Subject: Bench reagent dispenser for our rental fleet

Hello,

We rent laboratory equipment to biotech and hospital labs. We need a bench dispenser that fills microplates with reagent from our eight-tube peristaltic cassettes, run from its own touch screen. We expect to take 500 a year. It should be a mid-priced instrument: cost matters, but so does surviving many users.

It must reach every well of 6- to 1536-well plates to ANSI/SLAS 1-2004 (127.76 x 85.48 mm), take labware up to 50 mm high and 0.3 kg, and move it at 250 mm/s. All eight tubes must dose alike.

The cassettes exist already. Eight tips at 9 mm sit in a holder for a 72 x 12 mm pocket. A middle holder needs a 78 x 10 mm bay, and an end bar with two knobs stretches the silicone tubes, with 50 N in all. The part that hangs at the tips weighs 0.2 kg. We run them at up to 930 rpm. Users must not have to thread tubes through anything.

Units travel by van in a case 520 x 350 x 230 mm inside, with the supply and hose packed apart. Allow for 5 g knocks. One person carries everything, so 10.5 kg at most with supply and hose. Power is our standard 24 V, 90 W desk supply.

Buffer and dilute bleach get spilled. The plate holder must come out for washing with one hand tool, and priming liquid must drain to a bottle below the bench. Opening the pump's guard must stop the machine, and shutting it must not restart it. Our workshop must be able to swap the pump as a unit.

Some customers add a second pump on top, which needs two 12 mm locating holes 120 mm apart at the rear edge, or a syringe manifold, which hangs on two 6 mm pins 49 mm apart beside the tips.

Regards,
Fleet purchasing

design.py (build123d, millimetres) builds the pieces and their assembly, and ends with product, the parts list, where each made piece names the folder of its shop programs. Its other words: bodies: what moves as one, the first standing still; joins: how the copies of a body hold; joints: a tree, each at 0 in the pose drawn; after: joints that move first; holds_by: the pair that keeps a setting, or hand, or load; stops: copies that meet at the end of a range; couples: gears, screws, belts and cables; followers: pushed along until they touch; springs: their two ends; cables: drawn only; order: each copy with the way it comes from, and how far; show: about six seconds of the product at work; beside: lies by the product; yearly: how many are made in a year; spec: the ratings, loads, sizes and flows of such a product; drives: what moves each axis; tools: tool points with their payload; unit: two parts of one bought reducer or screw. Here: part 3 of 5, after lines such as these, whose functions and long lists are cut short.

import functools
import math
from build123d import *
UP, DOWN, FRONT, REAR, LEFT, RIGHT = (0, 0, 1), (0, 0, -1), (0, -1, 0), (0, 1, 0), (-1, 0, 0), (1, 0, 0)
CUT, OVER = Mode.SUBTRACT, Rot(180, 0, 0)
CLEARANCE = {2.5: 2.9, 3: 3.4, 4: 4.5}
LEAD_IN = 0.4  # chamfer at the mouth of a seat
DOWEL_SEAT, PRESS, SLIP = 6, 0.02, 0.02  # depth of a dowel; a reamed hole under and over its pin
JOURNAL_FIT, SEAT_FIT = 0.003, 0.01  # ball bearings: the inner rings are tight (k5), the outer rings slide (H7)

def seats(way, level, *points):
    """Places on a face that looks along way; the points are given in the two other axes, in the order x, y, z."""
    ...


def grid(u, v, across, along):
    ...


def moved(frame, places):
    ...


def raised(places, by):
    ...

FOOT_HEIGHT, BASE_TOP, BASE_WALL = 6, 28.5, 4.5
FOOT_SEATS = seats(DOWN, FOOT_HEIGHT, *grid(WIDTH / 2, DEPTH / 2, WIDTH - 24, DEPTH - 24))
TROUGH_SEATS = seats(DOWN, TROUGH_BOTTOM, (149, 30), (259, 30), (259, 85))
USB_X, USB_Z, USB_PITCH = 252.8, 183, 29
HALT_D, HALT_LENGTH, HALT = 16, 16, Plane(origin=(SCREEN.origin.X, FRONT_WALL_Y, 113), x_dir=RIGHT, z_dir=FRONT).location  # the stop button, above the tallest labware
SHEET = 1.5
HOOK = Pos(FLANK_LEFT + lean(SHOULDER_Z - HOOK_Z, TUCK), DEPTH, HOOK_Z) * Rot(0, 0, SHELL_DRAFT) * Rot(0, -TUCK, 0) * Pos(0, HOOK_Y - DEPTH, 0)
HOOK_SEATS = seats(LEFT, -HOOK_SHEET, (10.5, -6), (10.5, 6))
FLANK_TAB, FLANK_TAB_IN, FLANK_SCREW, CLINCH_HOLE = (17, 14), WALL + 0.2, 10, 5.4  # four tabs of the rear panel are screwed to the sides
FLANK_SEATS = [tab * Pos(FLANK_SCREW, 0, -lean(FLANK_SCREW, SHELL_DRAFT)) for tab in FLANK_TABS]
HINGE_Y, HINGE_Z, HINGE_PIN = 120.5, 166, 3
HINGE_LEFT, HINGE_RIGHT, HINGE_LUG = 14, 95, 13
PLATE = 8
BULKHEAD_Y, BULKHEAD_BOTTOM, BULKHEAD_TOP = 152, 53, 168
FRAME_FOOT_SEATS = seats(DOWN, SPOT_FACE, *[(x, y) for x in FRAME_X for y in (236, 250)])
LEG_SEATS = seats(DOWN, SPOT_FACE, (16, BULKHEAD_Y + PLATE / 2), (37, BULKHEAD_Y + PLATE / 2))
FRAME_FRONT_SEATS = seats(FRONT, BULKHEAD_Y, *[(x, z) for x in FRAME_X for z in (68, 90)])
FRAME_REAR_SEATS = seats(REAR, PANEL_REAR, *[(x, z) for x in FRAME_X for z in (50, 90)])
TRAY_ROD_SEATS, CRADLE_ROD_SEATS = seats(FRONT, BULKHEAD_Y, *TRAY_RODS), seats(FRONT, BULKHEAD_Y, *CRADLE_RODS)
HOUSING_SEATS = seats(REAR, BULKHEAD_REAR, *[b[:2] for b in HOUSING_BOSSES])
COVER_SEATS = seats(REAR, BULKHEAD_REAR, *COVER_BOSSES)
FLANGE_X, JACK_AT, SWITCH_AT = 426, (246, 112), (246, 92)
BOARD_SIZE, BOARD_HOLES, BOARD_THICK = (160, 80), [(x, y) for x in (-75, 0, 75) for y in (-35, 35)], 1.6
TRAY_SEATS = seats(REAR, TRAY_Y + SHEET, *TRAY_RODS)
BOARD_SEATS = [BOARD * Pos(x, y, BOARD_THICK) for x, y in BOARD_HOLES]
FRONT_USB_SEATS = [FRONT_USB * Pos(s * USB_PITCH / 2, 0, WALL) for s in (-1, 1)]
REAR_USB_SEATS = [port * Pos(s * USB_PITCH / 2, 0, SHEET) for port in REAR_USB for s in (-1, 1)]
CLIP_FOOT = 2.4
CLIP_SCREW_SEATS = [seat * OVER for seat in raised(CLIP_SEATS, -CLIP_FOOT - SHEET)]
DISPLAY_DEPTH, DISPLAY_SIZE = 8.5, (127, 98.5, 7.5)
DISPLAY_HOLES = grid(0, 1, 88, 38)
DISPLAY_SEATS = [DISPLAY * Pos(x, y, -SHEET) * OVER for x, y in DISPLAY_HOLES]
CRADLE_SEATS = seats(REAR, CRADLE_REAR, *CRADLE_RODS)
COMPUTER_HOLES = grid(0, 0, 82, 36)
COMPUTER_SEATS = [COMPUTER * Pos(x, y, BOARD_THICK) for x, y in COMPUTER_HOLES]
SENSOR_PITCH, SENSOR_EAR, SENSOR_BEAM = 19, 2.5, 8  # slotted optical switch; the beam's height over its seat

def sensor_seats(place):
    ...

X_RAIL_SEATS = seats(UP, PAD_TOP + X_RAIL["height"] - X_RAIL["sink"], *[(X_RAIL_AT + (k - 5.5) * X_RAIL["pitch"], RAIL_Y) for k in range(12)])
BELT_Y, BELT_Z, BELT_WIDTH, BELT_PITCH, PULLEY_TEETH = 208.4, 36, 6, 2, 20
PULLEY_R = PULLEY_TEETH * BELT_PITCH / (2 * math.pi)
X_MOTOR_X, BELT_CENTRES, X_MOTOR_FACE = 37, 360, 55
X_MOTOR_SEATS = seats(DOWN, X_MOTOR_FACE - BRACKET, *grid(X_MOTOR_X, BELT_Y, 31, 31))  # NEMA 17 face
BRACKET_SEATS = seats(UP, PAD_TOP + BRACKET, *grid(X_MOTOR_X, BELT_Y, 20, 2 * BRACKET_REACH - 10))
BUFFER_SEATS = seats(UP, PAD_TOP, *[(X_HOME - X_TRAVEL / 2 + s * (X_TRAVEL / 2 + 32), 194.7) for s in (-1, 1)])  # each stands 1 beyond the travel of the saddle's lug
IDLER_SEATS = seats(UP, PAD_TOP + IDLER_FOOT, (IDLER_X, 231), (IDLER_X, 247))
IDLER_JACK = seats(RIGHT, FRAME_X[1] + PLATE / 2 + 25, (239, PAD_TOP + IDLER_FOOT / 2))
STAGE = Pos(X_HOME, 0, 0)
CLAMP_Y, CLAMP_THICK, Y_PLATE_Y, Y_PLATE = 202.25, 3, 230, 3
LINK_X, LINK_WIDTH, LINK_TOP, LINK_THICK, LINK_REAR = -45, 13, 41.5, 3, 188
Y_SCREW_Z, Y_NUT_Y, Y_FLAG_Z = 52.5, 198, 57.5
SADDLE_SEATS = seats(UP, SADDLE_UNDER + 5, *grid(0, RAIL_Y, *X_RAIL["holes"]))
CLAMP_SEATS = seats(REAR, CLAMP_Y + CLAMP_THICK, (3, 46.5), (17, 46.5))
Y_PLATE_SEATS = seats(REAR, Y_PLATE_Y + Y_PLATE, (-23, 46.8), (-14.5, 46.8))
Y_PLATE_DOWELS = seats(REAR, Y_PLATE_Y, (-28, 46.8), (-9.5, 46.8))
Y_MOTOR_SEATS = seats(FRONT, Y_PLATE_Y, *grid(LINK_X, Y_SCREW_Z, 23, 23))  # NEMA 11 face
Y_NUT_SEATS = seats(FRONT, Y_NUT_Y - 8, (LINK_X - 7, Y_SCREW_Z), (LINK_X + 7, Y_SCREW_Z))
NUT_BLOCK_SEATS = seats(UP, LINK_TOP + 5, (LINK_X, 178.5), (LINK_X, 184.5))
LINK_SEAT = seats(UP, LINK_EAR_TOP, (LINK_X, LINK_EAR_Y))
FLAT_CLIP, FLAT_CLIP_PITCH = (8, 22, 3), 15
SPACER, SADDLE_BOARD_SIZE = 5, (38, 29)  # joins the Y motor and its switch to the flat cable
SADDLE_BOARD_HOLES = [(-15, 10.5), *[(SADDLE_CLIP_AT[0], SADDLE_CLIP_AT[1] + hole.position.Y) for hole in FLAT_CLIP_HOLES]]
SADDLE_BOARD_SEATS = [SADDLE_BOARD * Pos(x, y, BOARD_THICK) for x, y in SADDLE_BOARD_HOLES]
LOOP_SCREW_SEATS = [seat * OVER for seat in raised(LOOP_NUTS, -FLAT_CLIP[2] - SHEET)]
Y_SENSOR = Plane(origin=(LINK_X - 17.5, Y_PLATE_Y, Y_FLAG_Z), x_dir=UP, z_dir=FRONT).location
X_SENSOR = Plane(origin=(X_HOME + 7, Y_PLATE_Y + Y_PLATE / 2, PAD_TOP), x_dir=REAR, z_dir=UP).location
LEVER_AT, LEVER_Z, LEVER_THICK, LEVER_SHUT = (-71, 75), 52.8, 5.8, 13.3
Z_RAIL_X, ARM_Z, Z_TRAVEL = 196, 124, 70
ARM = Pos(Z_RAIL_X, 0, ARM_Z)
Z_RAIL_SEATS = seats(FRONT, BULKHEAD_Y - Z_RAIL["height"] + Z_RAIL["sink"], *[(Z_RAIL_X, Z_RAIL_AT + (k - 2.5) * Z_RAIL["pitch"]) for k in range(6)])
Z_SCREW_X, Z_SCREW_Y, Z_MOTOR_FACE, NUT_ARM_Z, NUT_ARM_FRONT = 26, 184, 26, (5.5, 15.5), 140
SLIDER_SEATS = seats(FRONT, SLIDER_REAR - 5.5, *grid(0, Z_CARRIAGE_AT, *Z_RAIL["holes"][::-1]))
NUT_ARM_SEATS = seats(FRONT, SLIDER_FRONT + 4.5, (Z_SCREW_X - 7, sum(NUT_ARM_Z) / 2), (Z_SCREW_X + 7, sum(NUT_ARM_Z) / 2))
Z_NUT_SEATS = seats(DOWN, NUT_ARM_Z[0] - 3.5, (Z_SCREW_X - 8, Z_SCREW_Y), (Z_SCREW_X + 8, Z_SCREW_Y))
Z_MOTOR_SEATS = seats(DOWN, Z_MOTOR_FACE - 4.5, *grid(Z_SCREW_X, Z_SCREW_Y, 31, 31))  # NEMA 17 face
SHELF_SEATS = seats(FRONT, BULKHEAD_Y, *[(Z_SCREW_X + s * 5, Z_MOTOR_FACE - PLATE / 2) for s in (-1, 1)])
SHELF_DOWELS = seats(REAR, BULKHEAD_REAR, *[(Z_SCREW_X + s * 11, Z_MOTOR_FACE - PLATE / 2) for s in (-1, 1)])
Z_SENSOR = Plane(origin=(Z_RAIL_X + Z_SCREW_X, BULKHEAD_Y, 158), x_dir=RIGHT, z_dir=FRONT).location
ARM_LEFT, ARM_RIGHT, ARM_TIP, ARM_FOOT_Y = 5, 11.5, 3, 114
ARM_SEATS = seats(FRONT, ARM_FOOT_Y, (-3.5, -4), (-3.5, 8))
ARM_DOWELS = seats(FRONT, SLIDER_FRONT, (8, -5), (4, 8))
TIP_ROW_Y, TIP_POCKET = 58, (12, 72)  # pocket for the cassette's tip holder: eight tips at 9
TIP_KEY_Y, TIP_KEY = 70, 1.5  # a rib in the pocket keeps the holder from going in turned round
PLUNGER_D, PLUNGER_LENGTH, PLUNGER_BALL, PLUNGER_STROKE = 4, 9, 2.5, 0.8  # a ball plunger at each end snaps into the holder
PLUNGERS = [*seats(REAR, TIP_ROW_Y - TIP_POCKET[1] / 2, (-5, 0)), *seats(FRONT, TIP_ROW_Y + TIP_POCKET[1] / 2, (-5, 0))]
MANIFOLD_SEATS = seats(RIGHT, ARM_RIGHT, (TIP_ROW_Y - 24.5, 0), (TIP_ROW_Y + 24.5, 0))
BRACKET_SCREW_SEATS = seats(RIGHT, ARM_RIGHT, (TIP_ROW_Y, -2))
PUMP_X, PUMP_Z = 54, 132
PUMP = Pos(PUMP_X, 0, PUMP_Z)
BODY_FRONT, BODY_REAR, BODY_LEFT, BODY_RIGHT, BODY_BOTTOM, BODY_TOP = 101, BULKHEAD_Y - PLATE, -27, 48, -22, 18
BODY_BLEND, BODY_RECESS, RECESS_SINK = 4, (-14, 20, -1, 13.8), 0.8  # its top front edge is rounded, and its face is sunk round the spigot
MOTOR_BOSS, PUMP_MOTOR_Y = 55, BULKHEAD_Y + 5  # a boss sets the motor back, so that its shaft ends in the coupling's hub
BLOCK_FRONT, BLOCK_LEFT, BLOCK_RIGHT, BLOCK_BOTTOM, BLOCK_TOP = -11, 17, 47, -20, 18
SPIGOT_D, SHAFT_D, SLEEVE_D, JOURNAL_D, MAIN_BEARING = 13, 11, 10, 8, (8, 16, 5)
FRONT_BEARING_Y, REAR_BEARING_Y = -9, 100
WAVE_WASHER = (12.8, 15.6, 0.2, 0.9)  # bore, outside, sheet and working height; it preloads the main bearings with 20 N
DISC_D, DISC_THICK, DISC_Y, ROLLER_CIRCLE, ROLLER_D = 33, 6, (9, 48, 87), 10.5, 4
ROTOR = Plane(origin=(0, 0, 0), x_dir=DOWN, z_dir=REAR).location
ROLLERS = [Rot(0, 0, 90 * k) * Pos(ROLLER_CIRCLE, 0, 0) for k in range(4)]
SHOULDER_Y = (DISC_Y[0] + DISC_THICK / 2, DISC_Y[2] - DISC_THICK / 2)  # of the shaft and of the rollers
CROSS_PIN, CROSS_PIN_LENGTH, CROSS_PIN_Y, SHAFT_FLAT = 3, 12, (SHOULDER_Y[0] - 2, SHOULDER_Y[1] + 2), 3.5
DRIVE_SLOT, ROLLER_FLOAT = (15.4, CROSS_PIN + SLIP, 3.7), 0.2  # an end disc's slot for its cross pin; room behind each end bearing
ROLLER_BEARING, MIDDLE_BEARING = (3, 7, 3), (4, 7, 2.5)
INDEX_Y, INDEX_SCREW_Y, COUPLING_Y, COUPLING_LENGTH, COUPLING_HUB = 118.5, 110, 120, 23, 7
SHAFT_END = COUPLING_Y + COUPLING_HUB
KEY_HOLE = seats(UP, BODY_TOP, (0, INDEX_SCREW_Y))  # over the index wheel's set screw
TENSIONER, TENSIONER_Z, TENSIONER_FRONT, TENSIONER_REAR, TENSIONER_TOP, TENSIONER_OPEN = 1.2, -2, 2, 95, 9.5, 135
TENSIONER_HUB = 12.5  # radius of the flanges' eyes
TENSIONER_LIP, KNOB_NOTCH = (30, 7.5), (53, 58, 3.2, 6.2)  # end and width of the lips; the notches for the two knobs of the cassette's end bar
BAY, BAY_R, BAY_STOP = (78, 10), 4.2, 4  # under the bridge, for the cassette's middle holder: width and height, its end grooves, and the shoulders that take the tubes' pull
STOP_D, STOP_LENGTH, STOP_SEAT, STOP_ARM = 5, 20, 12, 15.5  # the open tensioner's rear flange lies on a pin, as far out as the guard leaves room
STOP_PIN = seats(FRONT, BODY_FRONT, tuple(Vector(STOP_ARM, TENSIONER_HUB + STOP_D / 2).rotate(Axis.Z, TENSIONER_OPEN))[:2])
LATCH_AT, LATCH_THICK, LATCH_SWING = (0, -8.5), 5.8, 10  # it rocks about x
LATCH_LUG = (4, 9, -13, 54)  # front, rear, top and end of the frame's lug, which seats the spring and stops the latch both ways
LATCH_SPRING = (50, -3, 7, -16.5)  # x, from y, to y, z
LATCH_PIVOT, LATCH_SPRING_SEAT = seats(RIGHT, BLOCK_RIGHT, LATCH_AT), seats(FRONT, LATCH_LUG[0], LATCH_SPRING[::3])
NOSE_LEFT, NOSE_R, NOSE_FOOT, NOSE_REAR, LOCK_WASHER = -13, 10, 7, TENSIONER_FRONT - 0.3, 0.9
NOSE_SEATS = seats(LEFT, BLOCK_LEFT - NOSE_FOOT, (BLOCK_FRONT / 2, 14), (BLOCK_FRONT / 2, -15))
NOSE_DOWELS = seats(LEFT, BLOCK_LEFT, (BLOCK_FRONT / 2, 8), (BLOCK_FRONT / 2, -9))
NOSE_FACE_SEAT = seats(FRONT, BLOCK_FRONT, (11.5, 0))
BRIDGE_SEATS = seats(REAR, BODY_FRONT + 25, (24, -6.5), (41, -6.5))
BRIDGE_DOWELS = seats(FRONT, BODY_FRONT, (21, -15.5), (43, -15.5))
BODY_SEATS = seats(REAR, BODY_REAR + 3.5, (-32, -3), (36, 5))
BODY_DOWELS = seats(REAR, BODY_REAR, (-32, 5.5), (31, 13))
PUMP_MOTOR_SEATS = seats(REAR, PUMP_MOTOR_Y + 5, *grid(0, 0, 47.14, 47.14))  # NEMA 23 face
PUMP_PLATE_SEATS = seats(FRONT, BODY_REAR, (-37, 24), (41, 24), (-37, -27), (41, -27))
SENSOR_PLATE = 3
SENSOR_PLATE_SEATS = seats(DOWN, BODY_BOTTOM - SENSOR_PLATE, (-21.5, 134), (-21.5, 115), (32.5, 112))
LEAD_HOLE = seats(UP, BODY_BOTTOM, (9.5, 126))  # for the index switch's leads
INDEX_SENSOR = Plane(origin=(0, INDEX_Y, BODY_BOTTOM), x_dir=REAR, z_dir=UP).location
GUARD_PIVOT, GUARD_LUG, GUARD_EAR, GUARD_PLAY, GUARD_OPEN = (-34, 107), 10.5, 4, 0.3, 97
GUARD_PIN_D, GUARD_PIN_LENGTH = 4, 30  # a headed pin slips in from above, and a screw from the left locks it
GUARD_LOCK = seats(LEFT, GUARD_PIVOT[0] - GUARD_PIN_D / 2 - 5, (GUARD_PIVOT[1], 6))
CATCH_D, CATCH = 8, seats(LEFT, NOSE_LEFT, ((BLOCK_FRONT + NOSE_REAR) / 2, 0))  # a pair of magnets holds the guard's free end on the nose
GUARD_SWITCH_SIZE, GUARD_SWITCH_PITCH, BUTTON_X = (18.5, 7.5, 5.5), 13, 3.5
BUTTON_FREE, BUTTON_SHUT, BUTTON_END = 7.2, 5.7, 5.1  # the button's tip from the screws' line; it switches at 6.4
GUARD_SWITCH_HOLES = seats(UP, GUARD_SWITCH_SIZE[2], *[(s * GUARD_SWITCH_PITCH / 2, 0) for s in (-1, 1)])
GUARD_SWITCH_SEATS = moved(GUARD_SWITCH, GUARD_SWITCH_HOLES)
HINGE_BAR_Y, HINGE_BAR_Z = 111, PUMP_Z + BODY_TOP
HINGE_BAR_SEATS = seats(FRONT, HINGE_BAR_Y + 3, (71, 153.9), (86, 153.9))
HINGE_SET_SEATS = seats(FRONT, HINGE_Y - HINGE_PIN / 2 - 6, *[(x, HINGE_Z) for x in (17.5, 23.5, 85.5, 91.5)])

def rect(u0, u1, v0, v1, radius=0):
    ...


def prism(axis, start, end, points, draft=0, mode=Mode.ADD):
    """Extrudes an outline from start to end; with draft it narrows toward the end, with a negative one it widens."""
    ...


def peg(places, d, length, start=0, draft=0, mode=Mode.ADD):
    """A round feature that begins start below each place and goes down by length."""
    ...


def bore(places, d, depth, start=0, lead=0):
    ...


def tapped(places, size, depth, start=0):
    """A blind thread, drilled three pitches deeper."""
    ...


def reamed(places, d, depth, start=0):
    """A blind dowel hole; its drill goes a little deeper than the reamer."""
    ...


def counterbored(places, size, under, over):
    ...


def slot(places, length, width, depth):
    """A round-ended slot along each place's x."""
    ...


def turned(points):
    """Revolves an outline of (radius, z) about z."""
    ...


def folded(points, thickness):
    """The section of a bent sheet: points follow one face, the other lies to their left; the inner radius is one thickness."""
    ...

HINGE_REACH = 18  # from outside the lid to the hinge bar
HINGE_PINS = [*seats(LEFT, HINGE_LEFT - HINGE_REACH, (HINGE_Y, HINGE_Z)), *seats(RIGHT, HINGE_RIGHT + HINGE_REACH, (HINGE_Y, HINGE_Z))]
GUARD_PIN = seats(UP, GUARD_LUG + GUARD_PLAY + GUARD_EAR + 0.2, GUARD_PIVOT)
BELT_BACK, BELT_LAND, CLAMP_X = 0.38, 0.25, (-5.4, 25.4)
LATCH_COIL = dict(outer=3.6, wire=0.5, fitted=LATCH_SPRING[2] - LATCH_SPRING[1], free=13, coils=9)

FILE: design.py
def make_tip_bracket():
    with BuildPart() as bracket:
        front, rear = TIP_ROW_Y - TIP_POCKET[1] / 2, TIP_ROW_Y + TIP_POCKET[1] / 2
        left, bottom, ledge = -TIP_POCKET[0], -11, 2.5
        outline = [(ARM_LEFT, front - 9), (ARM_LEFT, rear + 12), (left - 4.5, rear + 12, 5), (left - 4.5, front - 1, 4), (left + 3, front - 3, 3.5), (left + 3, front - 9, 1.5)]
        prism("z", bottom, 12, outline)
        prism("z", 6, 13, rect(-30, 10, 0, rear), mode=CUT)
        prism("z", 4, 13, rect(0, 10, 0, rear + 20), mode=CUT)
        prism("z", 4, 13, rect(-30, 10, front + 22, rear), mode=CUT)
        prism("z", -2, 13, rect(-30, left + 4, front + 22, rear - 12), mode=CUT)
        key = [(0, TIP_KEY_Y - 4, 2.7), (-TIP_KEY, TIP_KEY_Y - 1.5, 1), (-TIP_KEY, TIP_KEY_Y + 1.5, 1), (0, TIP_KEY_Y + 4, 2.7)]
        prism("z", bottom, 13, [(left, front + ledge, 2.7), (0, front + ledge, 2.7), *key, (0, rear - ledge, 2.7), (left, rear - ledge, 2.7)], mode=CUT)
        for end in (front, rear - 10):
            prism("z", bottom + 4, 13, rect(left, 0, end, end + 10, 2.7), mode=CUT)
        bore(PLUNGERS, PLUNGER_D, 14, -1)
        bore(MANIFOLD_SEATS, 4, 12)
        bore(BRACKET_SCREW_SEATS, 3, 12)
    return bracket.part


# Pump


def make_pump_plate():
    with BuildPart() as plate:
        prism("y", BODY_REAR, BULKHEAD_Y, rect(-44, BODY_RIGHT, -32, 30, 5))
        prism("y", BULKHEAD_Y, PUMP_MOTOR_Y, rect(-MOTOR_BOSS / 2, MOTOR_BOSS / 2, -MOTOR_BOSS / 2, MOTOR_BOSS / 2, 4))
        bore(seats(REAR, PUMP_MOTOR_Y, (0, 0)), 38.2, PUMP_MOTOR_Y - BODY_REAR, lead=LEAD_IN)  # NEMA 23 pilot
        bore(PUMP_MOTOR_SEATS, 4, 20)
        bore(PUMP_PLATE_SEATS, CLEARANCE[4], PLATE)
        counterbored(BODY_SEATS, 4, 3.5, 4.5)
        bore(BODY_DOWELS, 3 + SLIP, PLATE, -PLATE)
        bore(moved(PUMP.inverse(), HINGE_BAR_SEATS), 3, PUMP_MOTOR_Y - HINGE_BAR_Y)
    return plate.part


def make_pump_body():
    with BuildPart() as body:
        prism("x", BODY_LEFT, BODY_RIGHT, [(BODY_FRONT, BODY_BOTTOM), (BODY_REAR, BODY_BOTTOM), (BODY_REAR, BODY_TOP), (BODY_FRONT, BODY_TOP, BODY_BLEND)])
        prism("y", BODY_FRONT, BODY_REAR, rect(GUARD_PIVOT[0] - 6, BODY_LEFT, -GUARD_LUG, GUARD_LUG))
        sunk = BODY_FRONT + RECESS_SINK
        prism("y", BODY_FRONT, sunk, rect(*BODY_RECESS, 1.7), mode=CUT)
        axis = seats(REAR, sunk, (0, 0))
        peg(axis, 20, sunk - TENSIONER_REAR - 0.2)
        peg(axis, SPIGOT_D - 0.05, sunk - TENSIONER_REAR + 2.6)
        floor = REAR_BEARING_Y + MAIN_BEARING[2]
        prism("y", floor, BODY_REAR, [(-15.8, BODY_BOTTOM - 1), (15.8, BODY_BOTTOM - 1), (15.8, 15.8, 15.7), (-15.8, 15.8, 15.7)], mode=CUT)  # room for the coupling
        bore(seats(REAR, floor, (0, 0)), MAIN_BEARING[1] + SLIP, MAIN_BEARING[2], lead=LEAD_IN)
        bore(seats(REAR, floor, (0, 0)), 13, MAIN_BEARING[2] + 0.8)
        bore(seats(REAR, floor, (0, 0)), SLEEVE_D + 0.6, 20)
        bore(KEY_HOLE, 7, PLATE)
        counterbored(BRIDGE_SEATS, 4, 25, 20)
        tapped(BODY_SEATS, 4, 9.5, 3.5)
        tapped(SENSOR_PLATE_SEATS, 3, 6.5, SENSOR_PLATE)
        reamed(BODY_DOWELS + BRIDGE_DOWELS, 3 - PRESS, DOWEL_SEAT)
        reamed(STOP_PIN, STOP_D - PRESS, STOP_SEAT)
        bore(GUARD_PIN, GUARD_PIN_D + SLIP, GUARD_PIN_LENGTH)
        bore(GUARD_LOCK, 3, 7)
    return body.part


def make_pump_frame():
    """The front block and the bridge that carries it. The bay is open below, so the cassette passes under bridge and rotor; its middle holder slides into the grooves from the right, up to two shoulders."""
    with BuildPart() as frame:
        near, far, roof = DISC_Y[1] - BAY[0] / 2, DISC_Y[1] + BAY[0] / 2, BLOCK_BOTTOM + BAY[1]
        prism("x", BLOCK_LEFT, BLOCK_RIGHT, [(BLOCK_FRONT, BLOCK_BOTTOM), (near + BAY_R, BLOCK_BOTTOM), (near + BAY_R, roof, BAY_R), (far - BAY_R, roof, BAY_R), (far - BAY_R, BLOCK_BOTTOM), (BODY_FRONT, BLOCK_BOTTOM),
                                             (BODY_FRONT, TENSIONER_Z), (0, TENSIONER_Z, 4.2), (0, BLOCK_TOP, 2), (BLOCK_FRONT, BLOCK_TOP, 3)])
        slot([Plane(origin=(BLOCK_RIGHT, DISC_Y[1], roof - BAY_R), x_dir=REAR, z_dir=RIGHT).location], BAY[0], 2 * BAY_R, BLOCK_RIGHT - BLOCK_LEFT - BAY_STOP)
        prism("x", BLOCK_RIGHT, LATCH_LUG[3], rect(*LATCH_LUG[:2], BLOCK_BOTTOM, LATCH_LUG[2]))
        bore(LATCH_SPRING_SEAT, LATCH_COIL["outer"] + 0.5, LATCH_SPRING[2] - LATCH_LUG[0])
        tapped(LATCH_PIVOT, 3, 8)
        tapped(NOSE_SEATS, 4, 10, NOSE_FOOT)
        reamed(NOSE_DOWELS, 3 - PRESS, DOWEL_SEAT)
        tapped(BRIDGE_SEATS, 4, 11, 25)
        reamed([seat * OVER for seat in BRIDGE_DOWELS], 3 + SLIP, 5)
    return frame.part


def make_pump_nose():
    with BuildPart() as nose:
        foot = BLOCK_LEFT - NOSE_FOOT
        boss = [(foot, 4, 2.2), (4, NOSE_R, 7.5), (NOSE_LEFT, NOSE_R, 4.5)]
        prism("y", BLOCK_FRONT, NOSE_REAR, [(foot, BLOCK_BOTTOM), (BLOCK_LEFT, BLOCK_BOTTOM), (BLOCK_LEFT, BLOCK_TOP), (foot, BLOCK_TOP), *boss, *[(x, -z, r) for x, z, r in boss[::-1]]])
        peg(seats(FRONT, NOSE_REAR, (0, 0)), SPIGOT_D - 0.05, 2.7)
        mouth = seats(FRONT, BLOCK_FRONT, (0, 0))
        bore(mouth, MAIN_BEARING[1] + SEAT_FIT, FRONT_BEARING_Y + MAIN_BEARING[2] + WAVE_WASHER[3] - BLOCK_FRONT, lead=LEAD_IN)
        bore(mouth, SLEEVE_D + 0.6, 20)
        bore(NOSE_SEATS, CLEARANCE[4], NOSE_FOOT)
        tapped(NOSE_FACE_SEAT, 2.5, 7)
        reamed([seat * OVER for seat in NOSE_DOWELS], 3 + SLIP, 4.5)
        bore(CATCH, CATCH_D + 0.05, 2)
    return nose.part


def make_latch():
    """A rocker: a thumb on its tab swings the tooth off the tensioner's front flange."""
    with BuildPart() as latch:
        left, right, (py, pz), swing = BLOCK_RIGHT + 0.1, BLOCK_RIGHT + 0.1 + LATCH_THICK, LATCH_AT, math.radians(LATCH_SWING)
        toe = py + (LATCH_LUG[0] - py - (pz - BLOCK_BOTTOM) * math.sin(swing)) / math.cos(swing)  # meets the lug at the end of the swing
        back, grip, tip, under = TENSIONER_FRONT - 1.7, TENSIONER_FRONT + TENSIONER, TENSIONER_FRONT + TENSIONER + 1, TENSIONER_TOP + 0.05
        rake = (grip - py) / (under - pz)  # the tooth's face is square to the line from the pivot, so the load doesn't open it
        prism("x", left, right, [(BLOCK_FRONT, BLOCK_BOTTOM, 1), (toe, BLOCK_BOTTOM), (toe, LATCH_LUG[2], 1.6), (LATCH_LUG[1] - 0.5, LATCH_LUG[2]), (LATCH_LUG[1] - 0.5, pz - 1, 1), (py + 4.5, pz + 4.2, 2), (back, pz + 4.8, 1.6),
                                 (back, under + (grip - back) * rake, 1.6), (tip, under - (tip - grip) * rake), (tip, under + 0.7), (TENSIONER_FRONT - 1, BLOCK_TOP, 1), (BLOCK_FRONT, BLOCK_TOP, 3)])
        prism("x", right, right + 7, rect(BLOCK_FRONT, py - 4.5, -18, -11, 1))  # thumb tab
        bore(LATCH_PIVOT, 4.1, PLATE, -PLATE)
        bore(seats(REAR, toe, LATCH_SPRING[::3]), LATCH_COIL["outer"] + 0.5, toe - LATCH_SPRING[1])
    return latch.part


def make_tensioner():
    with BuildPart() as plate:
        t, hub, edge, left, right = TENSIONER, TENSIONER_HUB, TENSIONER_TOP, 18, 72
        root, end, low, high = KNOB_NOTCH
        bend_top, front, rear = TENSIONER_Z + 2 * t, TENSIONER_FRONT + 2 * t, TENSIONER_REAR - 2 * t
        prism("x", left, end, folded([(TENSIONER_FRONT, bend_top + 1), (TENSIONER_FRONT, TENSIONER_Z), (TENSIONER_REAR, TENSIONER_Z), (TENSIONER_REAR, bend_top + 1)], t))
        prism("z", TENSIONER_Z, TENSIONER_Z + t, [(end, front + 1.4), (right, front + 1.4, 6), (right, rear - 1.4, 6), (end, rear - 1.4)])
        flange = [(-hub, hub, hub - 0.1), (-hub, -hub, hub - 0.1), (6, -hub, 5), (left - 3, bend_top, 2), (end, bend_top), (end, low), (root, low, 1.2), (root, high, 1.2), (end, high), (end, edge, 1.5)]
        rear_lip = left + 3  # its bend relief lies beyond the stop pin and the plate's edge, so the flange keeps its full height there
        for y, start in ((TENSIONER_FRONT, left), (TENSIONER_REAR - t, rear_lip)):
            prism("y", y, y + t, [*flange, (start - t, edge, 1), (start - t, hub, 0.5)])
        lip_end, lip, top = *TENSIONER_LIP, edge + 2.5 * t
        prism("x", left, lip_end, folded([(TENSIONER_FRONT + lip, top), (TENSIONER_FRONT, top), (TENSIONER_FRONT, edge)], t))
        prism("x", rear_lip, lip_end, folded([(TENSIONER_REAR, edge), (TENSIONER_REAR, top), (TENSIONER_REAR - lip, top)], t))
        bore(seats(FRONT, 0, (0, 0)), SPIGOT_D + 0.2, BODY_FRONT)
        prism("y", 0, BODY_FRONT, rect(-hub - 1, 0, -SLEEVE_D / 2 - 0.2, SLEEVE_D / 2 + 0.2), mode=CUT)  # passes the sleeve, but not the spigot
    return plate.part


def cross_pin_at(z, r):
    return [Pos(0, 0, z) * Rot(0, 0, 45) * Pos(r, 0, 0) * Rot(0, 90, 0)]


def make_rotor_shaft():
    with BuildPart() as shaft:
        front, (near, far), r, j = FRONT_BEARING_Y + 0.1, SHOULDER_Y, (SHAFT_D - SLIP) / 2, (JOURNAL_D + JOURNAL_FIT) / 2
        turned([(0, front), (j - 0.3, front), (j, front + 0.3), (j, near), (r - 0.3, near), (r, near + 0.3), (r, far - 0.3), (r - 0.3, far), (j, far), (j, SHAFT_END - 0.5), (j - 0.5, SHAFT_END), (0, SHAFT_END)])
        tapped(seats(DOWN, front, (0, 0)), 4, 8)
        prism("x", SHAFT_FLAT, 6, rect(-6, 6, REAR_BEARING_Y + 7, SHAFT_END + 1), mode=CUT)
        bore([place for y in CROSS_PIN_Y for place in cross_pin_at(y, 6)], CROSS_PIN - PRESS, 12)
    return shaft.part


SLEEVE_LENGTH = REAR_BEARING_Y - SHOULDER_Y[1] - DISC_THICK

def make_rotor_sleeve():  # from an end disc to its main bearing
    with BuildPart() as sleeve:
        r, hole = SLEEVE_D / 2, (JOURNAL_D + 0.05) / 2
        turned([(hole, 0), (r - 0.2, 0), (r, 0.2), (r, SLEEVE_LENGTH - 0.2), (r - 0.2, SLEEVE_LENGTH), (hole, SLEEVE_LENGTH)])
    return sleeve.part


DISC_FACE = Pos(0, 0, DISC_THICK / 2)
DRIVE_SLOT_AT = [DISC_FACE * Rot(0, 0, 45)]


def disc_blank(bore_d):
    r, h, hole = DISC_D / 2, DISC_THICK / 2, bore_d / 2
    turned([(hole + 0.3, -h), (r - 0.4, -h), (r, 0.4 - h), (r, h - 0.4), (r - 0.4, h), (hole + 0.3, h), (hole, h - 0.3), (hole, 0.3 - h)])


def make_rotor_disc():
    """An end disc: it lies on the shaft's shoulder, and a slot takes the cross pin that drives it."""
    with BuildPart() as disc:
        disc_blank(JOURNAL_D + SLIP)
        bore(moved(DISC_FACE, ROLLERS), ROLLER_BEARING[1] + SEAT_FIT, ROLLER_BEARING[2] + ROLLER_FLOAT, lead=0.2)
        bore(moved(DISC_FACE, ROLLERS), 5.4, DISC_THICK)
        slot(DRIVE_SLOT_AT, *DRIVE_SLOT)
    return disc.part


def make_middle_disc():
    """The rollers pass through it with their bearings on; it takes its angle from them before its set screw is tightened."""
    with BuildPart() as disc:
        disc_blank(SHAFT_D)
        bore(moved(DISC_FACE, ROLLERS), MIDDLE_BEARING[1] + SEAT_FIT, DISC_THICK, lead=0.2)
        bore(cross_pin_at(0, DISC_D / 2), 3, DISC_D / 2)
    return disc.part


def make_roller():
    with BuildPart() as roller:
        r, j, body = (ROLLER_D - SLIP) / 2, (ROLLER_BEARING[0] + JOURNAL_FIT) / 2, SHOULDER_Y[1] - DISC_Y[1]
        end = body + ROLLER_BEARING[2]
        half = [(0, end), (j - 0.2, end), (j, end - 0.2), (j, body), (r, body)]
        turned(half + [(x, -z) for x, z in half[::-1]])
    return roller.part


INDEX_R, INDEX_THICK, INDEX_NOTCH, INDEX_NOTCH_LENGTH = 15, 1.2, 2.5, 3.5
INDEX_SCREW = seats(RIGHT, SHAFT_FLAT + 4, (0, INDEX_SCREW_Y))


def make_index_wheel():  # it also throws off drips before they reach the motor
    with BuildPart() as wheel:
        front, hole = REAR_BEARING_Y + MAIN_BEARING[2], JOURNAL_D / 2 + SLIP
        near, far = INDEX_Y - INDEX_THICK / 2, INDEX_Y + INDEX_THICK / 2
        turned([(hole, front), (5.2, front), (5.2, front + 1), (7.5, front + 1), (7.5, near), (INDEX_R, near), (INDEX_R, far), (hole, far)])
        with BuildSketch(Plane.XY.offset(near)):  # the beam passes once a turn
            with Locations((INDEX_R, 0)):
                SlotOverall(2 * INDEX_NOTCH_LENGTH, INDEX_NOTCH)
        extrude(amount=INDEX_THICK, mode=CUT)
        bore(INDEX_SCREW, 3, 8, -0.5)
    return wheel.part


def make_sensor_plate():
    with BuildPart() as plate:
        prism("z", BODY_BOTTOM - SENSOR_PLATE, BODY_BOTTOM, rect(BODY_LEFT, 37.5, BODY_FRONT + 0.5, BODY_REAR - 5, 2))
        bore(SENSOR_PLATE_SEATS, CLEARANCE[3], SENSOR_PLATE)
        bore(sensor_seats(INDEX_SENSOR) + GUARD_SWITCH_SEATS, 3, 10)
        bore(LEAD_HOLE, 6, SENSOR_PLATE)
        x, y, z = LEAD_HOLE[0].position
        prism("z", z - SENSOR_PLATE, z, rect(x - 1.5, x + 1.5, y, BODY_REAR), mode=CUT)  # the lead is laid in from the edge, with its plug on
    return plate.part


def make_hinge_bar():
    with BuildPart() as bar:
        rear = HINGE_Y + 3.8  # the open lid leans on this face
        prism("z", HINGE_BAR_Z, HINGE_Z - 3, rect(HINGE_LEFT, HINGE_RIGHT, HINGE_BAR_Y, rear))
        prism("z", HINGE_BAR_Z, HINGE_BAR_Z + 7, [(HINGE_LEFT, HINGE_BAR_Y), (HINGE_RIGHT, HINGE_BAR_Y), (HINGE_RIGHT, rear), (90.5, rear, 3.2), (90.5, BODY_REAR), (27, BODY_REAR), (27, rear, 3.2), (HINGE_LEFT, rear)])
        for x in (HINGE_LEFT, HINGE_RIGHT - HINGE_LUG):
            prism("z", HINGE_BAR_Z, HINGE_Z + 3, rect(x, x + HINGE_LUG, HINGE_BAR_Y, rear))
        for x in (HINGE_LEFT + HINGE_LUG, HINGE_RIGHT - HINGE_LUG - 6.4):  # room for the lid's inner ribs
            prism("z", HINGE_Z - 7, HINGE_Z, rect(x, x + 6.4, HINGE_BAR_Y, rear), mode=CUT)
        bore(HINGE_PINS, HINGE_PIN + SLIP, HINGE_LUG, HINGE_REACH)
        bore(HINGE_SET_SEATS, 3, 9.5, -2)
        counterbored(HINGE_BAR_SEATS, 3, 30, 3)
    return bar.part


def circuit_board(size, holes):
    with BuildPart() as board:
        prism("z", 0, BOARD_THICK, rect(-size[0] / 2, size[0] / 2, -size[1] / 2, size[1] / 2))
        bore(seats(UP, BOARD_THICK, *holes), 3.2, BOARD_THICK)
    return board.part


def make_motion_board():
    return circuit_board(BOARD_SIZE, BOARD_HOLES)


def make_saddle_board():
    return circuit_board(SADDLE_BOARD_SIZE, SADDLE_BOARD_HOLES)


# Bought parts, to their catalogue sizes

ORIGIN = [Location()]
PUMP_MOTOR = dict(side=56.4, length=56, pitch=47.14, hole=5.1, deep=5, pilot=(38.1, 1.6), shaft=8, caps=(5, 14), corner=4)
X_MOTOR = dict(side=42.3, length=40, pitch=31, hole=3, deep=4.5, pilot=(22, 2), shaft=5, caps=(8, 9), corner=4.5)
Y_MOTOR = dict(side=28, length=32, pitch=23, hole=2.5, deep=3.5, pilot=(22, 2), shaft=5, caps=(6, 8), corner=2.5)
Z_MOTOR = dict(X_MOTOR, length=20, caps=(6, 7))


def make_stepper(side, length, pitch, hole, deep, pilot, shaft, caps, corner):
    with BuildPart() as motor:
        for top, bottom, cut in ((0, -caps[0], corner), (-caps[0], caps[1] - length, 1.4 * corner), (caps[1] - length, -length, corner)):
            with BuildSketch(Plane.XY.offset(top)) as flange:
                Rectangle(side, side)
                chamfer(flange.vertices(), cut)
            extrude(amount=bottom - top)
        peg(ORIGIN, *pilot, -pilot[1])
        bore(ORIGIN, shaft + 0.2, pilot[1] + 10, -pilot[1])
        bore(seats(UP, 0, *grid(0, 0, pitch, pitch)), hole, deep)
        if hole > 4:  # through holes, with room for the heads behind the flange
            bore(seats(UP, -deep, *grid(0, 0, pitch + 3, pitch + 3)), 13, length)
        prism("y", -side / 2, 4 - side / 2, rect(-6, 6, 1 - length, 5.5 - length), mode=CUT)  # keyed socket
    return motor.part


def make_motor_shaft(d, length, flat=0):
    with BuildPart() as shaft:
        turned([(0, -9.8), (d / 2, -9.8), (d / 2, length - 0.4), (d / 2 - 0.4, length), (0, length)])
        if flat:
            prism("x", d / 2 - 0.5, d, rect(-d, d, length - flat, length + 1), mode=CUT)
    return shaft.part


def make_lead_nut(d, barrel, length, flange, thick, pitch, hole):
    """The flange stands on z = 0, the barrel hangs below it."""
    with BuildPart() as nut:
        prism("z", 0, thick, rect(-flange / 2, flange / 2, -barrel / 2 - 0.5, barrel / 2 + 0.5, barrel / 2))
        peg(ORIGIN, barrel, length)
        bore(ORIGIN, d, length + thick, -thick)
        bore(seats(UP, thick, (-pitch / 2, 0), (pitch / 2, 0)), hole, thick)
    return nut.part


def rail_section(width, height, play=0):
    w, waist = width / 2 + play, 0.42 * width + play
    half = [(w, -play), (w, 0.45 * height), (waist, 0.58 * height), (waist, 0.68 * height), (w, 0.8 * height), (w, height + play)]
    return half + [(-y, z) for y, z in half[::-1]]


def make_rail(length, width, height, pitch, sink, **carriage):
    with BuildPart() as rail:
        prism("x", -length / 2, length / 2, rail_section(width, height))
        with Locations((0, 0, height)), GridLocations(pitch, 1, int((length - 10) // pitch) + 1, 1):
            CounterBoreHole(1.75, 3, sink)
    return rail.part


def make_rail_carriage(width, height, top, gap, body, holes, deep, **rail):
    with BuildPart() as carriage:
        prism("z", gap, top, rect(-0.35 * body[0], 0.35 * body[0], -body[1] / 2, body[1] / 2))
        prism("z", gap, top - 0.5, rect(-body[0] / 2, body[0] / 2, 0.4 - body[1] / 2, body[1] / 2 - 0.4))  # end caps with seals
        prism("x", -body[0], body[0], rail_section(width, height, 0.05), mode=CUT)
        bore(seats(UP, top, *grid(0, 0, *holes)), 3, deep)
    return carriage.part


PULLEY_HUB, PULLEY_FLANGE, TOOTH_DEPTH = 7, 8, 0.75


def pulley_body(hub):
    """A flanged GT2 pulley about the middle of its teeth; the hub lies below."""
    with BuildPart() as pulley:
        tip = PULLEY_R - BELT_LAND
        with BuildSketch():
            Circle(tip)
            with PolarLocations(tip, PULLEY_TEETH):
                Polygon((0.2, -0.75), (0.2, 0.75), (-TOOTH_DEPTH, 0.45), (-TOOTH_DEPTH, -0.45), align=None, mode=CUT)
        extrude(amount=3.5, both=True)
        peg(ORIGIN, 2 * PULLEY_FLANGE, 1, -4.5)
        peg(ORIGIN, 2 * PULLEY_FLANGE, 1 + hub, 3.5)
    return pulley.part


def make_pulley():
    with BuildPart() as pulley:
        add(pulley_body(PULLEY_HUB))
        bore(ORIGIN, 5, 20, -5)
        bore(seats(RIGHT, PULLEY_FLANGE, (0, -8)), 3, PULLEY_FLANGE)
    return pulley.part


def make_idler():
    with BuildPart() as idler:
        add(pulley_body(0))
        bore(ORIGIN, 5.04, 10, -5)
    return idler.part


def belt_point(s, out):
    """The point that lies s along the pitch line from the rear of the motor's pulley, and out from it."""
    half = BELT_CENTRES + math.pi * PULLEY_R
    if s >= half:
        x, y = belt_point(s - half, out)
        return BELT_CENTRES - x, -y
    angle = max(s - BELT_CENTRES, 0) / PULLEY_R
    return min(s, BELT_CENTRES) + (PULLEY_R + out) * math.sin(angle), (PULLEY_R + out) * math.cos(angle)


def make_belt():
    with BuildPart() as belt:
        tooth = ((-0.55, -BELT_LAND), (0, -BELT_LAND - 0.7), (0.55, -BELT_LAND))
        teeth = [(*belt_point((k * BELT_PITCH + along) % (2 * BELT_CENTRES + PULLEY_TEETH * BELT_PITCH), out), -BELT_WIDTH / 2)
                 for k in range(2 * BELT_CENTRES // BELT_PITCH + PULLEY_TEETH) for along, out in tooth]
        with BuildSketch(Plane.XY.offset(-BELT_WIDTH / 2), mode=Mode.PRIVATE) as back:
            with Locations((BELT_CENTRES / 2, 0)):
                SlotCenterToCenter(BELT_CENTRES, 2 * (PULLEY_R + BELT_BACK))
        extrude(Face(back.sketch.wire(), [Wire.make_polygon(teeth)]), BELT_WIDTH, dir=UP)
    return belt.part


def make_ring(hole, outside, length):
    """A bush, a bearing's ring, a washer or a clinch standoff, standing on z = 0."""
    with BuildPart() as ring:
        turned(rect(hole / 2, outside / 2, 0, length))
    return ring.part


def make_pin(d, length):
    """A dowel or a disc magnet, standing on z = 0."""
    with BuildPart() as pin:
        turned([(0, 0), (0.44 * d, 0), (d / 2, 0.08 * d), (d / 2, length - 0.08 * d), (0.44 * d, length), (0, length)])
    return pin.part


def make_clevis_pin(d, length):
    """The origin is under the head, and the shank points down."""
    with BuildPart() as pin:
        r, rim = d / 2, 0.75 * d
        turned([(0, -length), (r - 0.5, -length), (r, 1 - length), (r, 0), (rim, 0), (rim, 0.5), (rim - 0.5, 1), (0, 1)])
    return pin.part


def hex_socket(z, across, depth):
    with BuildSketch(Plane.XY.offset(z)) as socket:
        RegularPolygon(across / 2, 6, major_radius=False)
    extrude(socket.sketch, -depth, mode=CUT)


def make_screw(standard, d, length):
    """The origin is under the head, and the shank points down."""
    with BuildPart() as screw:
        r = d / 2
        if standard == "ISO4762":
            rim, top = {2.5: 2.25, 3: 2.75, 4: 3.5}[d], d
            head = [(rim, 0), (rim, 0.9 * d), (rim - 0.1 * d, d)]
        elif standard == "ISO4026":
            top, head = 0, []
        else:
            rim, top = 0.95 * d, (0.55 if standard == "ISO7380" else 0.83) * d
            head = [(rim, 0), (rim, 0.2 * top), (0.8 * rim, 0.68 * top), (0.45 * rim, top)]
        point = (0.1 * d, 0.8 * d) if standard == "TAPPING" else (0.38 * d, 0.12 * d)
        turned([(0, -length), (point[0], -length), (r, point[1] - length), (r, 0), *head, (0, top)])
        hex_socket(top, {"ISO4762": 0.8, "ISO4026": 0.5}.get(standard, 0.62) * d, 0.42 * d)
    return screw.part


def make_shoulder_screw(d, length, thread, reach, head, high):
    with BuildPart() as screw:
        turned([(0, -reach), (thread / 2, -reach), (thread / 2, 0), (d / 2 - 0.01, 0), (d / 2 - 0.01, length), (head / 2, length), (head / 2, length + high - 0.3), (head / 2 - 0.3, length + high), (0, length + high)])
        hex_socket(length + high, d / 2, high / 2)
    return screw.part


def make_insert():
    with BuildPart() as insert:
        turned(rect(1.5, 2, -4, 0))
    return insert.part


def make_clinch_nut():
    with BuildPart() as nut:
        turned([(2, -0.9), (CLINCH_HOLE / 2, -0.9), (CLINCH_HOLE / 2, 0), (3.95, 0), (3.95, 2), (2, 2)])
    return nut.part


def make_lock_washer():
    with BuildPart() as washer:
        turned(rect(2.3, 3.8, 0, LOCK_WASHER))
        with Locations(Location((3.8, 0, LOCK_WASHER / 2), (30, 0, 0))):  # the slanting split
            Box(3.8, 0.3, 4 * LOCK_WASHER, mode=CUT)
    return washer.part


def make_wave_washer():
    hole, outside, sheet, high = WAVE_WASHER
    turns = [math.radians(10 * k) for k in range(36)]
    rims = [Edge.make_spline([(d / 2 * math.cos(a), d / 2 * math.sin(a), (high - sheet) / 2 * (1 + math.cos(3 * a))) for a in turns], periodic=True) for d in (hole, outside)]
    with BuildPart() as washer:
        extrude(Face.make_surface_from_curves(*rims), amount=sheet, dir=UP)
    return washer.part


def make_plunger_body():
    """Its nose lies on z = 0, where a rolled lip keeps the ball."""
    with BuildPart() as body:
        r, end, room = PLUNGER_D / 2, -PLUNGER_LENGTH, PLUNGER_BALL / 2 + 0.05
        turned([(0, end), (r - 0.3, end), (r, end + 0.3), (r, -0.3), (r - 0.3, 0), (room - 0.07, 0), (room - 0.07, -0.15), (room, -0.15), (room, -5.5), (0, -5.5)])
        prism("z", end, end + 0.7, rect(-r, r, -0.3, 0.3), mode=CUT)
    return body.part


def make_plunger_ball():
    with BuildPart() as ball:
        with Locations((0, 0, PLUNGER_STROKE - PLUNGER_BALL / 2)):
            Sphere(PLUNGER_BALL / 2)
    return ball.part


def make_thumb_screw():
    with BuildPart() as screw:
        turned([(0, -8), (1.5, -8), (1.5, 0), (4.8, 0), (5.25, 0.4), (5.25, 3.4), (4.8, 3.8), (0, 3.8)])
        with BuildSketch():  # knurl
            with PolarLocations(5.45, 24):
                Circle(0.45)
        extrude(amount=3.8, mode=CUT)
    return screw.part


def make_nut(d, across, high):
    with BuildPart() as nut:
        with BuildSketch():
            RegularPolygon(across / 2, 6, major_radius=False)
            Circle(d / 2, mode=CUT)
        extrude(amount=high)
    return nut.part


def make_rubber_foot():
    with BuildPart() as foot:
        turned([(1.7, 0), (6, 0), (5.3, FOOT_HEIGHT, 0.8), (3.2, FOOT_HEIGHT), (3.2, 2), (1.7, 2)])
    return foot.part


COUPLING_SCREWS = seats(RIGHT, SHAFT_FLAT + 5, (0, COUPLING_Y + COUPLING_HUB / 2), (0, COUPLING_Y + COUPLING_LENGTH - COUPLING_HUB / 2))


def make_coupling():
    with BuildPart() as coupling:
        turned(rect(JOURNAL_D / 2, 9.5, COUPLING_Y, COUPLING_Y + COUPLING_LENGTH))
        middle, flexing = COUPLING_Y + COUPLING_LENGTH / 2, COUPLING_LENGTH - 2 * COUPLING_HUB
        bore(seats(UP, middle + flexing / 2, (0, 0)), JOURNAL_D + 0.6, flexing)  # relieved between the hubs, where the shafts end
        for k in range(4):  # the beam's slits, from alternate sides
            z = middle + 2 * (k - 1.5)
            prism("z", z - 0.3, z + 0.3, rect(-10, 10, *sorted((10 * (-1) ** k, -5.5 * (-1) ** k))), mode=CUT)
        bore(COUPLING_SCREWS, 4, 9, -2)
    return coupling.part


def make_optical_switch():
    with BuildPart() as switch:
        half = [(12.7, 0), (12.7, SENSOR_EAR), (6.2, SENSOR_EAR), (6.2, 11), (2.5, 11), (2.5, 3)]
        prism("y", -3.1, 3.1, half + [(-x, z) for x, z in half[::-1]])
        bore(sensor_seats(Location()), 3.3, SENSOR_EAR)
    return switch.part


BUTTON_D, BUTTON_LENGTH, SWITCH_BACK = 2, 4, 3


def make_guard_switch():
    """It lies on its side on z = 0; the button looks along y."""
    with BuildPart() as switch:
        length, height, thick = GUARD_SWITCH_SIZE
        prism("z", 0, thick, rect(-length / 2, length / 2, -SWITCH_BACK, height - SWITCH_BACK, 0.5))
        bore(GUARD_SWITCH_HOLES, 3.2, thick)
        bore(seats(REAR, BUTTON_END, (BUTTON_X, thick / 2)), BUTTON_D + 0.1, BUTTON_LENGTH)
    return switch.part


def make_guard_switch_button():
    """Its tip lies on z = 0."""
    with BuildPart() as button:
        turned([(0, -BUTTON_LENGTH), (BUTTON_D / 2, -BUTTON_LENGTH), (BUTTON_D / 2, 0, 0.6), (0, 0)])
    return button.part


def make_display():
    with BuildPart() as display:
        w, h, t = DISPLAY_SIZE
        prism("z", 0, t, rect(-w / 2, w / 2, -h / 2, h / 2, 1))
        bore(seats(DOWN, 0, *DISPLAY_HOLES), 3, 4)
    return display.part


def make_computer():
    with BuildPart() as computer:
        prism("z", 0, BOARD_THICK, rect(-45, 45, -22, 22, 3))
        for outline, high in ((rect(-14, 8, -11, 11), 6), (rect(14, 26, -8, 8), 1.2), (rect(-34, -22, -20, -14), 7), (rect(-16, 34, -21, -15), 7), (rect(-20, 20, 16, 20), 2.5)):  # heat sink, memory, sockets
            prism("z", BOARD_THICK, BOARD_THICK + high, outline)
        bore(seats(UP, BOARD_THICK, *COMPUTER_HOLES), 3.2, BOARD_THICK)
    return computer.part


def make_usb_socket(mouth, tongue):
    """Its face lies on z = 0, behind the panel."""
    with BuildPart() as socket:
        prism("z", -7, 0, rect(-18, 18, -5.5, 5.5, 4))
        prism("z", -24, 0, rect(-8.5, 8.5, -5.5, 5.5, 1))
        prism("z", -9, 0, rect(-mouth[0] / 2, mouth[0] / 2, -mouth[1] / 2, mouth[1] / 2), mode=CUT)
        prism("z", -9, -0.5, rect(-tongue[0] / 2, tongue[0] / 2, *tongue[1:]))
        bore(seats(UP, 0, (-USB_PITCH / 2, 0), (USB_PITCH / 2, 0)), 3, 6)
    return socket.part


DC_TAGS = (-2.5, 3.5)  # pin and sleeve


def make_dc_socket():
    with BuildPart() as socket:
        turned([(0, -14), (6, -14), (6, 0), (6.9, 0), (6.9, 2), (2.75, 2), (2.75, -8), (0, -8)])
        for x in DC_TAGS:
            prism("z", -18, -14, rect(x - 0.3, x + 0.3, -1.4, 1.4))
    return socket.part


def make_dc_plug():
    with BuildPart() as plug:
        turned([(0, -7.5), (2.75, -7.5), (2.75, 2), (5.5, 2), (5.5, 20, 2), (4, 22), *[(4 - 0.3 * k - 0.8 * (i in (1, 2)), 24 + 3 * k + 1.2 * (i > 1)) for k in range(4) for i in range(4)], (2.8, 37), (0, 37)])
    return plug.part


def make_power_switch():
    with BuildPart() as switch:
        prism("z", -11, 0, rect(-9.5, 9.5, -6.4, 6.4))
        prism("z", -17, -11, rect(-3.9, 3.9, -2.4, 2.4))
        prism("z", 0, 2, rect(-10.5, 10.5, -7.5, 7.5, 1))
        prism("y", -5, 5, [(-8, 2), (8, 2), (8, 5), (0, 2.8), (-8, 2.4)])
        prism("y", -3, 3, [(-10.1, -SHEET), (10.1, -SHEET), (9.5, -7), (-9.5, -7)])  # barbs
    return switch.part


def make_stop_button():
    """Its bezel stands on z = 0, the panel's face."""
    with BuildPart() as button:
        r = HALT_D / 2
        turned([(0, -HALT_LENGTH), (r, -HALT_LENGTH), (r, 0), (9.5, 0), (9.5, 1.5), (9, 2), (6.5, 2), (6.5, 5.5), (6, 6), (0, 6)])
    return button.part


def make_cable_clip():
    with BuildPart() as clip:
        prism("z", -CLIP_FOOT, 0, rect(-11, 5, -5, 5))
        loop = seats(FRONT, -5, (-11, 2.8))
        peg(loop, 10.4, 10)
        bore(loop, 8, 10)
        bore(ORIGIN, CLEARANCE[3], CLIP_FOOT)
    return clip.part


def make_grommet(hole, bore_d, panel, bead):
    """The panel's near face lies on z = 0; the bead goes through the hole."""
    with BuildPart() as grommet:
        r, lip = hole / 2, hole / 2 + 2
        turned([(bore_d / 2, 2), (lip, 2, 0.8), (lip, 0), (r, 0), (r, -panel), (r + bead, -panel), (r + bead, -panel - 2, 0.8), (bore_d / 2, -panel - 2)])
    return grommet.part


SUPPLY_SIZE = (160, 56, 36)
SUPPLY = Pos(508, 345, 0)


def make_power_supply():
    with BuildPart() as supply:
        length, width, height = SUPPLY_SIZE
        Box(length, width, height, align=(Align.CENTER, Align.CENTER, Align.MIN))
        fillet(supply.edges(), 2.5)
        prism("x", length / 2 - 12, length / 2, rect(-11.5, 11.5, 10, 26, 3), mode=CUT)  # IEC 60320 C14 inlet
        peg(seats(RIGHT, -length / 2, (0, height / 2)), 9, 14, draft=6)
    return supply.part


def make_mains_plug():
    with BuildPart() as plug:
        end = SUPPLY_SIZE[0] / 2
        prism("x", end - 12, end + 2, rect(-11.52, 11.52, 9.98, 26.02, 3))  # IEC 60320 C13
        prism("x", end + 2, end + 24, rect(-13, 13, 9, 27, 5), 4)
        for k in range(4):  # ribbed sleeve
            peg(seats(LEFT, end + 24 + 5 * k, (0, 18)), 14 - k, 3.5)
        peg(seats(LEFT, end + 24, (0, 18)), 9.5, 21)
        bore(seats(RIGHT, end + 45, (0, 18)), 6.3, 30)  # it grips the cord
    return plug.part


# Places of the copies

X_DRIVE = Pos(X_MOTOR_X, BELT_Y, 0)
Y_MOTOR_AT = STAGE * Plane(origin=(LINK_X, Y_PLATE_Y + Y_PLATE, Y_SCREW_Z), x_dir=LEFT, z_dir=FRONT).location
Y_NUT_AT = STAGE * Plane(origin=(LINK_X, Y_NUT_Y, Y_SCREW_Z), x_dir=RIGHT, z_dir=REAR).location
Z_DRIVE = ARM * Pos(Z_SCREW_X, Z_SCREW_Y, 0)
Z_GUIDE = Plane(origin=(Z_RAIL_X, BULKHEAD_Y, 0), x_dir=UP, z_dir=FRONT).location
PUMP_MOTOR_AT = Plane(origin=(PUMP_X, PUMP_MOTOR_Y, PUMP_Z), x_dir=DOWN, z_dir=FRONT).location
LEVER = STAGE * Pos(*LEVER_AT, LEVER_Z)
SPINDLE = PUMP * ROTOR
FLIPPED = Plane(origin=(0, 0, 0), x_dir=REAR, z_dir=DOWN).location  # a disc turned over about its cross pin
DISCS = [SPINDLE * Pos(0, 0, DISC_Y[0]), SPINDLE * Pos(0, 0, DISC_Y[2]) * FLIPPED]
MIDDLE_DISC = SPINDLE * Pos(0, 0, DISC_Y[1]) * FLIPPED
ROLLER_AXES = moved(SPINDLE, ROLLERS)
MAIN_BEARINGS = [SPINDLE * Pos(0, 0, y) for y in (FRONT_BEARING_Y, REAR_BEARING_Y)]
ROLLER_BEARINGS = [axis * Pos(0, 0, y) for y in (SHOULDER_Y[0] - ROLLER_BEARING[2], SHOULDER_Y[1]) for axis in ROLLER_AXES]
MIDDLE_BEARINGS = [axis * Pos(0, 0, DISC_Y[1] - DISC_THICK / 2 + 0.2) for axis in ROLLER_AXES]
DOWELS = moved(PUMP, BODY_DOWELS + BRIDGE_DOWELS + NOSE_DOWELS) + moved(ARM, SHELF_DOWELS + ARM_DOWELS) + moved(STAGE, Y_PLATE_DOWELS)
SENSORS = [X_SENSOR, STAGE * Y_SENSOR, Z_SENSOR, PUMP * INDEX_SENSOR]
JACK = Plane(origin=(FLANGE_X, *JACK_AT), x_dir=UP, z_dir=RIGHT).location
SWITCH = Plane(origin=(FLANGE_X, *SWITCH_AT), x_dir=REAR, z_dir=RIGHT).location
FERRITE = Plane(origin=(470, 278, 7), z_dir=(-0.8, 1, 0)).location
WASHER, FOOT_WEB, NUT_HEIGHT = 0.8, 2, 2.4
Y_NUT = dict(d=5, barrel=8, length=8, flange=18, thick=3, pitch=14, hole=2.5)
Z_NUT = dict(d=8, barrel=10.2, length=11.5, flange=22, thick=3.5, pitch=16, hole=3.5)
Y_SCREW_LENGTH, Z_SCREW_LENGTH, LEAD = 43, 90, 2

CAP, BUTTON, SET, TAPPING = "ISO4762", "ISO7380", "ISO4026", "TAPPING"
SCREW_KINDS = {CAP: "Cap screw M", BUTTON: "Button screw M", SET: "Set screw M", TAPPING: "Tapping screw "}
# Set screws, shoulder screws, plungers, the jack screw, the opening and manifold pins' studs, the guard pin's screw and the rotor's end screw go in with thread locker
SCREWS = {  # for each joint: standard, diameter, length and seats
    "feet": (BUTTON, 3, 10, raised(FOOT_SEATS, FOOT_WEB)),
    "trough": (BUTTON, 3, 10, TROUGH_SEATS),
    "buffers": (BUTTON, 3, 8, raised(BUFFER_SEATS, FOOT_WEB)),
    "x rail": (CAP, 3, 10, X_RAIL_SEATS),
    "x motor": (CAP, 3, 6, X_MOTOR_SEATS),
    "x bracket": (CAP, 4, 8, BRACKET_SEATS),
    "x pulley": (SET, 3, 5, seats(RIGHT, X_MOTOR_X + 7, (BELT_Y, BELT_Z + 8))),
    "idler block": (CAP, 4, 16, IDLER_SEATS),
    "idler jack": (CAP, 4, 25, IDLER_JACK),
    "x sensor": (BUTTON, 3, 8, sensor_seats(SENSORS[0])),
    "saddle": (CAP, 3, 8, moved(STAGE, SADDLE_SEATS)),
    "belt clamp": (CAP, 3, 8, moved(STAGE, CLAMP_SEATS)),
    "y plate": (CAP, 3, 10, moved(STAGE, Y_PLATE_SEATS)),
    "y motor": (CAP, 2.5, 6, moved(STAGE, Y_MOTOR_SEATS)),
    "y sensor": (BUTTON, 3, 6, sensor_seats(SENSORS[1])),
    "y nut": (CAP, 2.5, 12, moved(STAGE, Y_NUT_SEATS)),
    "nut block": (CAP, 3, 8, moved(STAGE, NUT_BLOCK_SEATS)),
    "link": (CAP, 3, 10, moved(STAGE, LINK_SEAT)),
    "saddle board": (CAP, 3, 10, moved(STAGE, SADDLE_BOARD_SEATS[:1])),
    "saddle clip": (CAP, 3, 14, moved(STAGE, raised(SADDLE_BOARD_SEATS[1:], FLAT_CLIP[2]))),
    "frame feet": (CAP, 4, 16, FRAME_FOOT_SEATS),
    "bulkhead leg": (CAP, 4, 16, LEG_SEATS),
    "frame fronts": (CAP, 4, 20, FRAME_FRONT_SEATS),
    "tray rods": (CAP, 4, 20, TRAY_ROD_SEATS),
    "tray": (BUTTON, 4, 12, TRAY_SEATS),
    "z rail": (CAP, 3, 10, Z_RAIL_SEATS),
    "z sensor": (BUTTON, 3, 8, sensor_seats(SENSORS[2])),
    "z motor": (CAP, 3, 8, moved(ARM, Z_MOTOR_SEATS)),
    "z shelf": (CAP, 4, 16, moved(ARM, SHELF_SEATS)),
    "z nut": (BUTTON, 3, 10, moved(ARM, Z_NUT_SEATS)),
    "slider": (CAP, 3, 8, moved(ARM, SLIDER_SEATS)),
    "nut arm": (CAP, 4, 12, moved(ARM, NUT_ARM_SEATS)),
    "arm": (CAP, 4, 25, moved(ARM, ARM_SEATS)),
    "tip bracket": (BUTTON, 3, 10, moved(ARM, BRACKET_SCREW_SEATS)),
    "cradle rods": (CAP, 4, 20, CRADLE_ROD_SEATS),
    "cradle": (BUTTON, 4, 12, CRADLE_SEATS),
    "display": (BUTTON, 3, 5, DISPLAY_SEATS),
    "computer": (CAP, 3, 6, COMPUTER_SEATS),
    "front usb": (BUTTON, 3, 8, FRONT_USB_SEATS),
    "hook": (CAP, 3, 8, moved(HOOK, HOOK_SEATS)),
    "housing": (TAPPING, 4.2, 19, HOUSING_SEATS[:3]),
    "housing bay": (TAPPING, 4.2, 32, HOUSING_SEATS[3:]),
    "slot cover": (TAPPING, 4.2, 19, COVER_SEATS),
    "pump plate": (CAP, 4, 16, moved(PUMP, PUMP_PLATE_SEATS)),
    "pump body": (CAP, 4, 12, moved(PUMP, BODY_SEATS)),
    "pump motor": (CAP, 4, 12, moved(PUMP, PUMP_MOTOR_SEATS)),
    "bridge": (CAP, 4, 35, moved(PUMP, BRIDGE_SEATS)),
    "nose": (CAP, 4, 16, moved(PUMP, raised(NOSE_SEATS, LOCK_WASHER))),
    "sensor plate": (CAP, 3, 8, moved(PUMP, SENSOR_PLATE_SEATS)),
    "index sensor": (BUTTON, 3, 6, sensor_seats(SENSORS[3])),
    "guard switch": (BUTTON, 3, 8, moved(PUMP, GUARD_SWITCH_SEATS)),
    "guard pin": (BUTTON, 3, 5, moved(PUMP, GUARD_LOCK)),
    "nose face": (CAP, 2.5, 6, moved(PUMP, NOSE_FACE_SEAT)),
    "rotor end": (BUTTON, 4, 8, moved(SPINDLE, seats(DOWN, FRONT_BEARING_Y - WASHER, (0, 0)))),
    "index wheel": (SET, 3, 4, moved(SPINDLE, INDEX_SCREW)),
    "middle disc": (SET, 3, 6, moved(MIDDLE_DISC, cross_pin_at(0, (SHAFT_D - SLIP) / 2 + 6))),
    "coupling": (SET, 4, 5, moved(SPINDLE, COUPLING_SCREWS)),
    "hinge bar": (CAP, 3, 35, HINGE_BAR_SEATS),
    "hinge pins": (SET, 3, 6, HINGE_SET_SEATS),
    "board": (CAP, 3, 6, BOARD_SEATS),
    "rear usb": (BUTTON, 3, 6, REAR_USB_SEATS),
    "panel clip": (BUTTON, 3, 8, CLIP_SCREW_SEATS[:1]),
    "tray clips": (BUTTON, 3, 8, CLIP_SCREW_SEATS[1:]),
    "loop clip": (BUTTON, 3, 8, LOOP_SCREW_SEATS),
    "rear panel": (BUTTON, 4, 12, FRAME_REAR_SEATS),
    "flanks": (BUTTON, 4, 8, FLANK_SEATS),
}


def screw_name(standard, d, length):
    return f"{SCREW_KINDS[standard]}{d}x{length}"


def screws_of(*size):
    """Each screw of one size, with its joint and its seat."""
    return [(joint, seat) for joint, row in SCREWS.items() if row[:3] == size for seat in row[3]]


def fitted(*size):
    screw = make_screw(*size)
    return [seat * screw for joint, seat in screws_of(*size)]


def screws(*joints):
    """The names of the screws in these joints."""
    return [f"{screw_name(*SCREWS[joint][:3])}-{k}" for joint in joints for k, (at, seat) in enumerate(screws_of(*SCREWS[joint][:3]), 1) if at == joint]
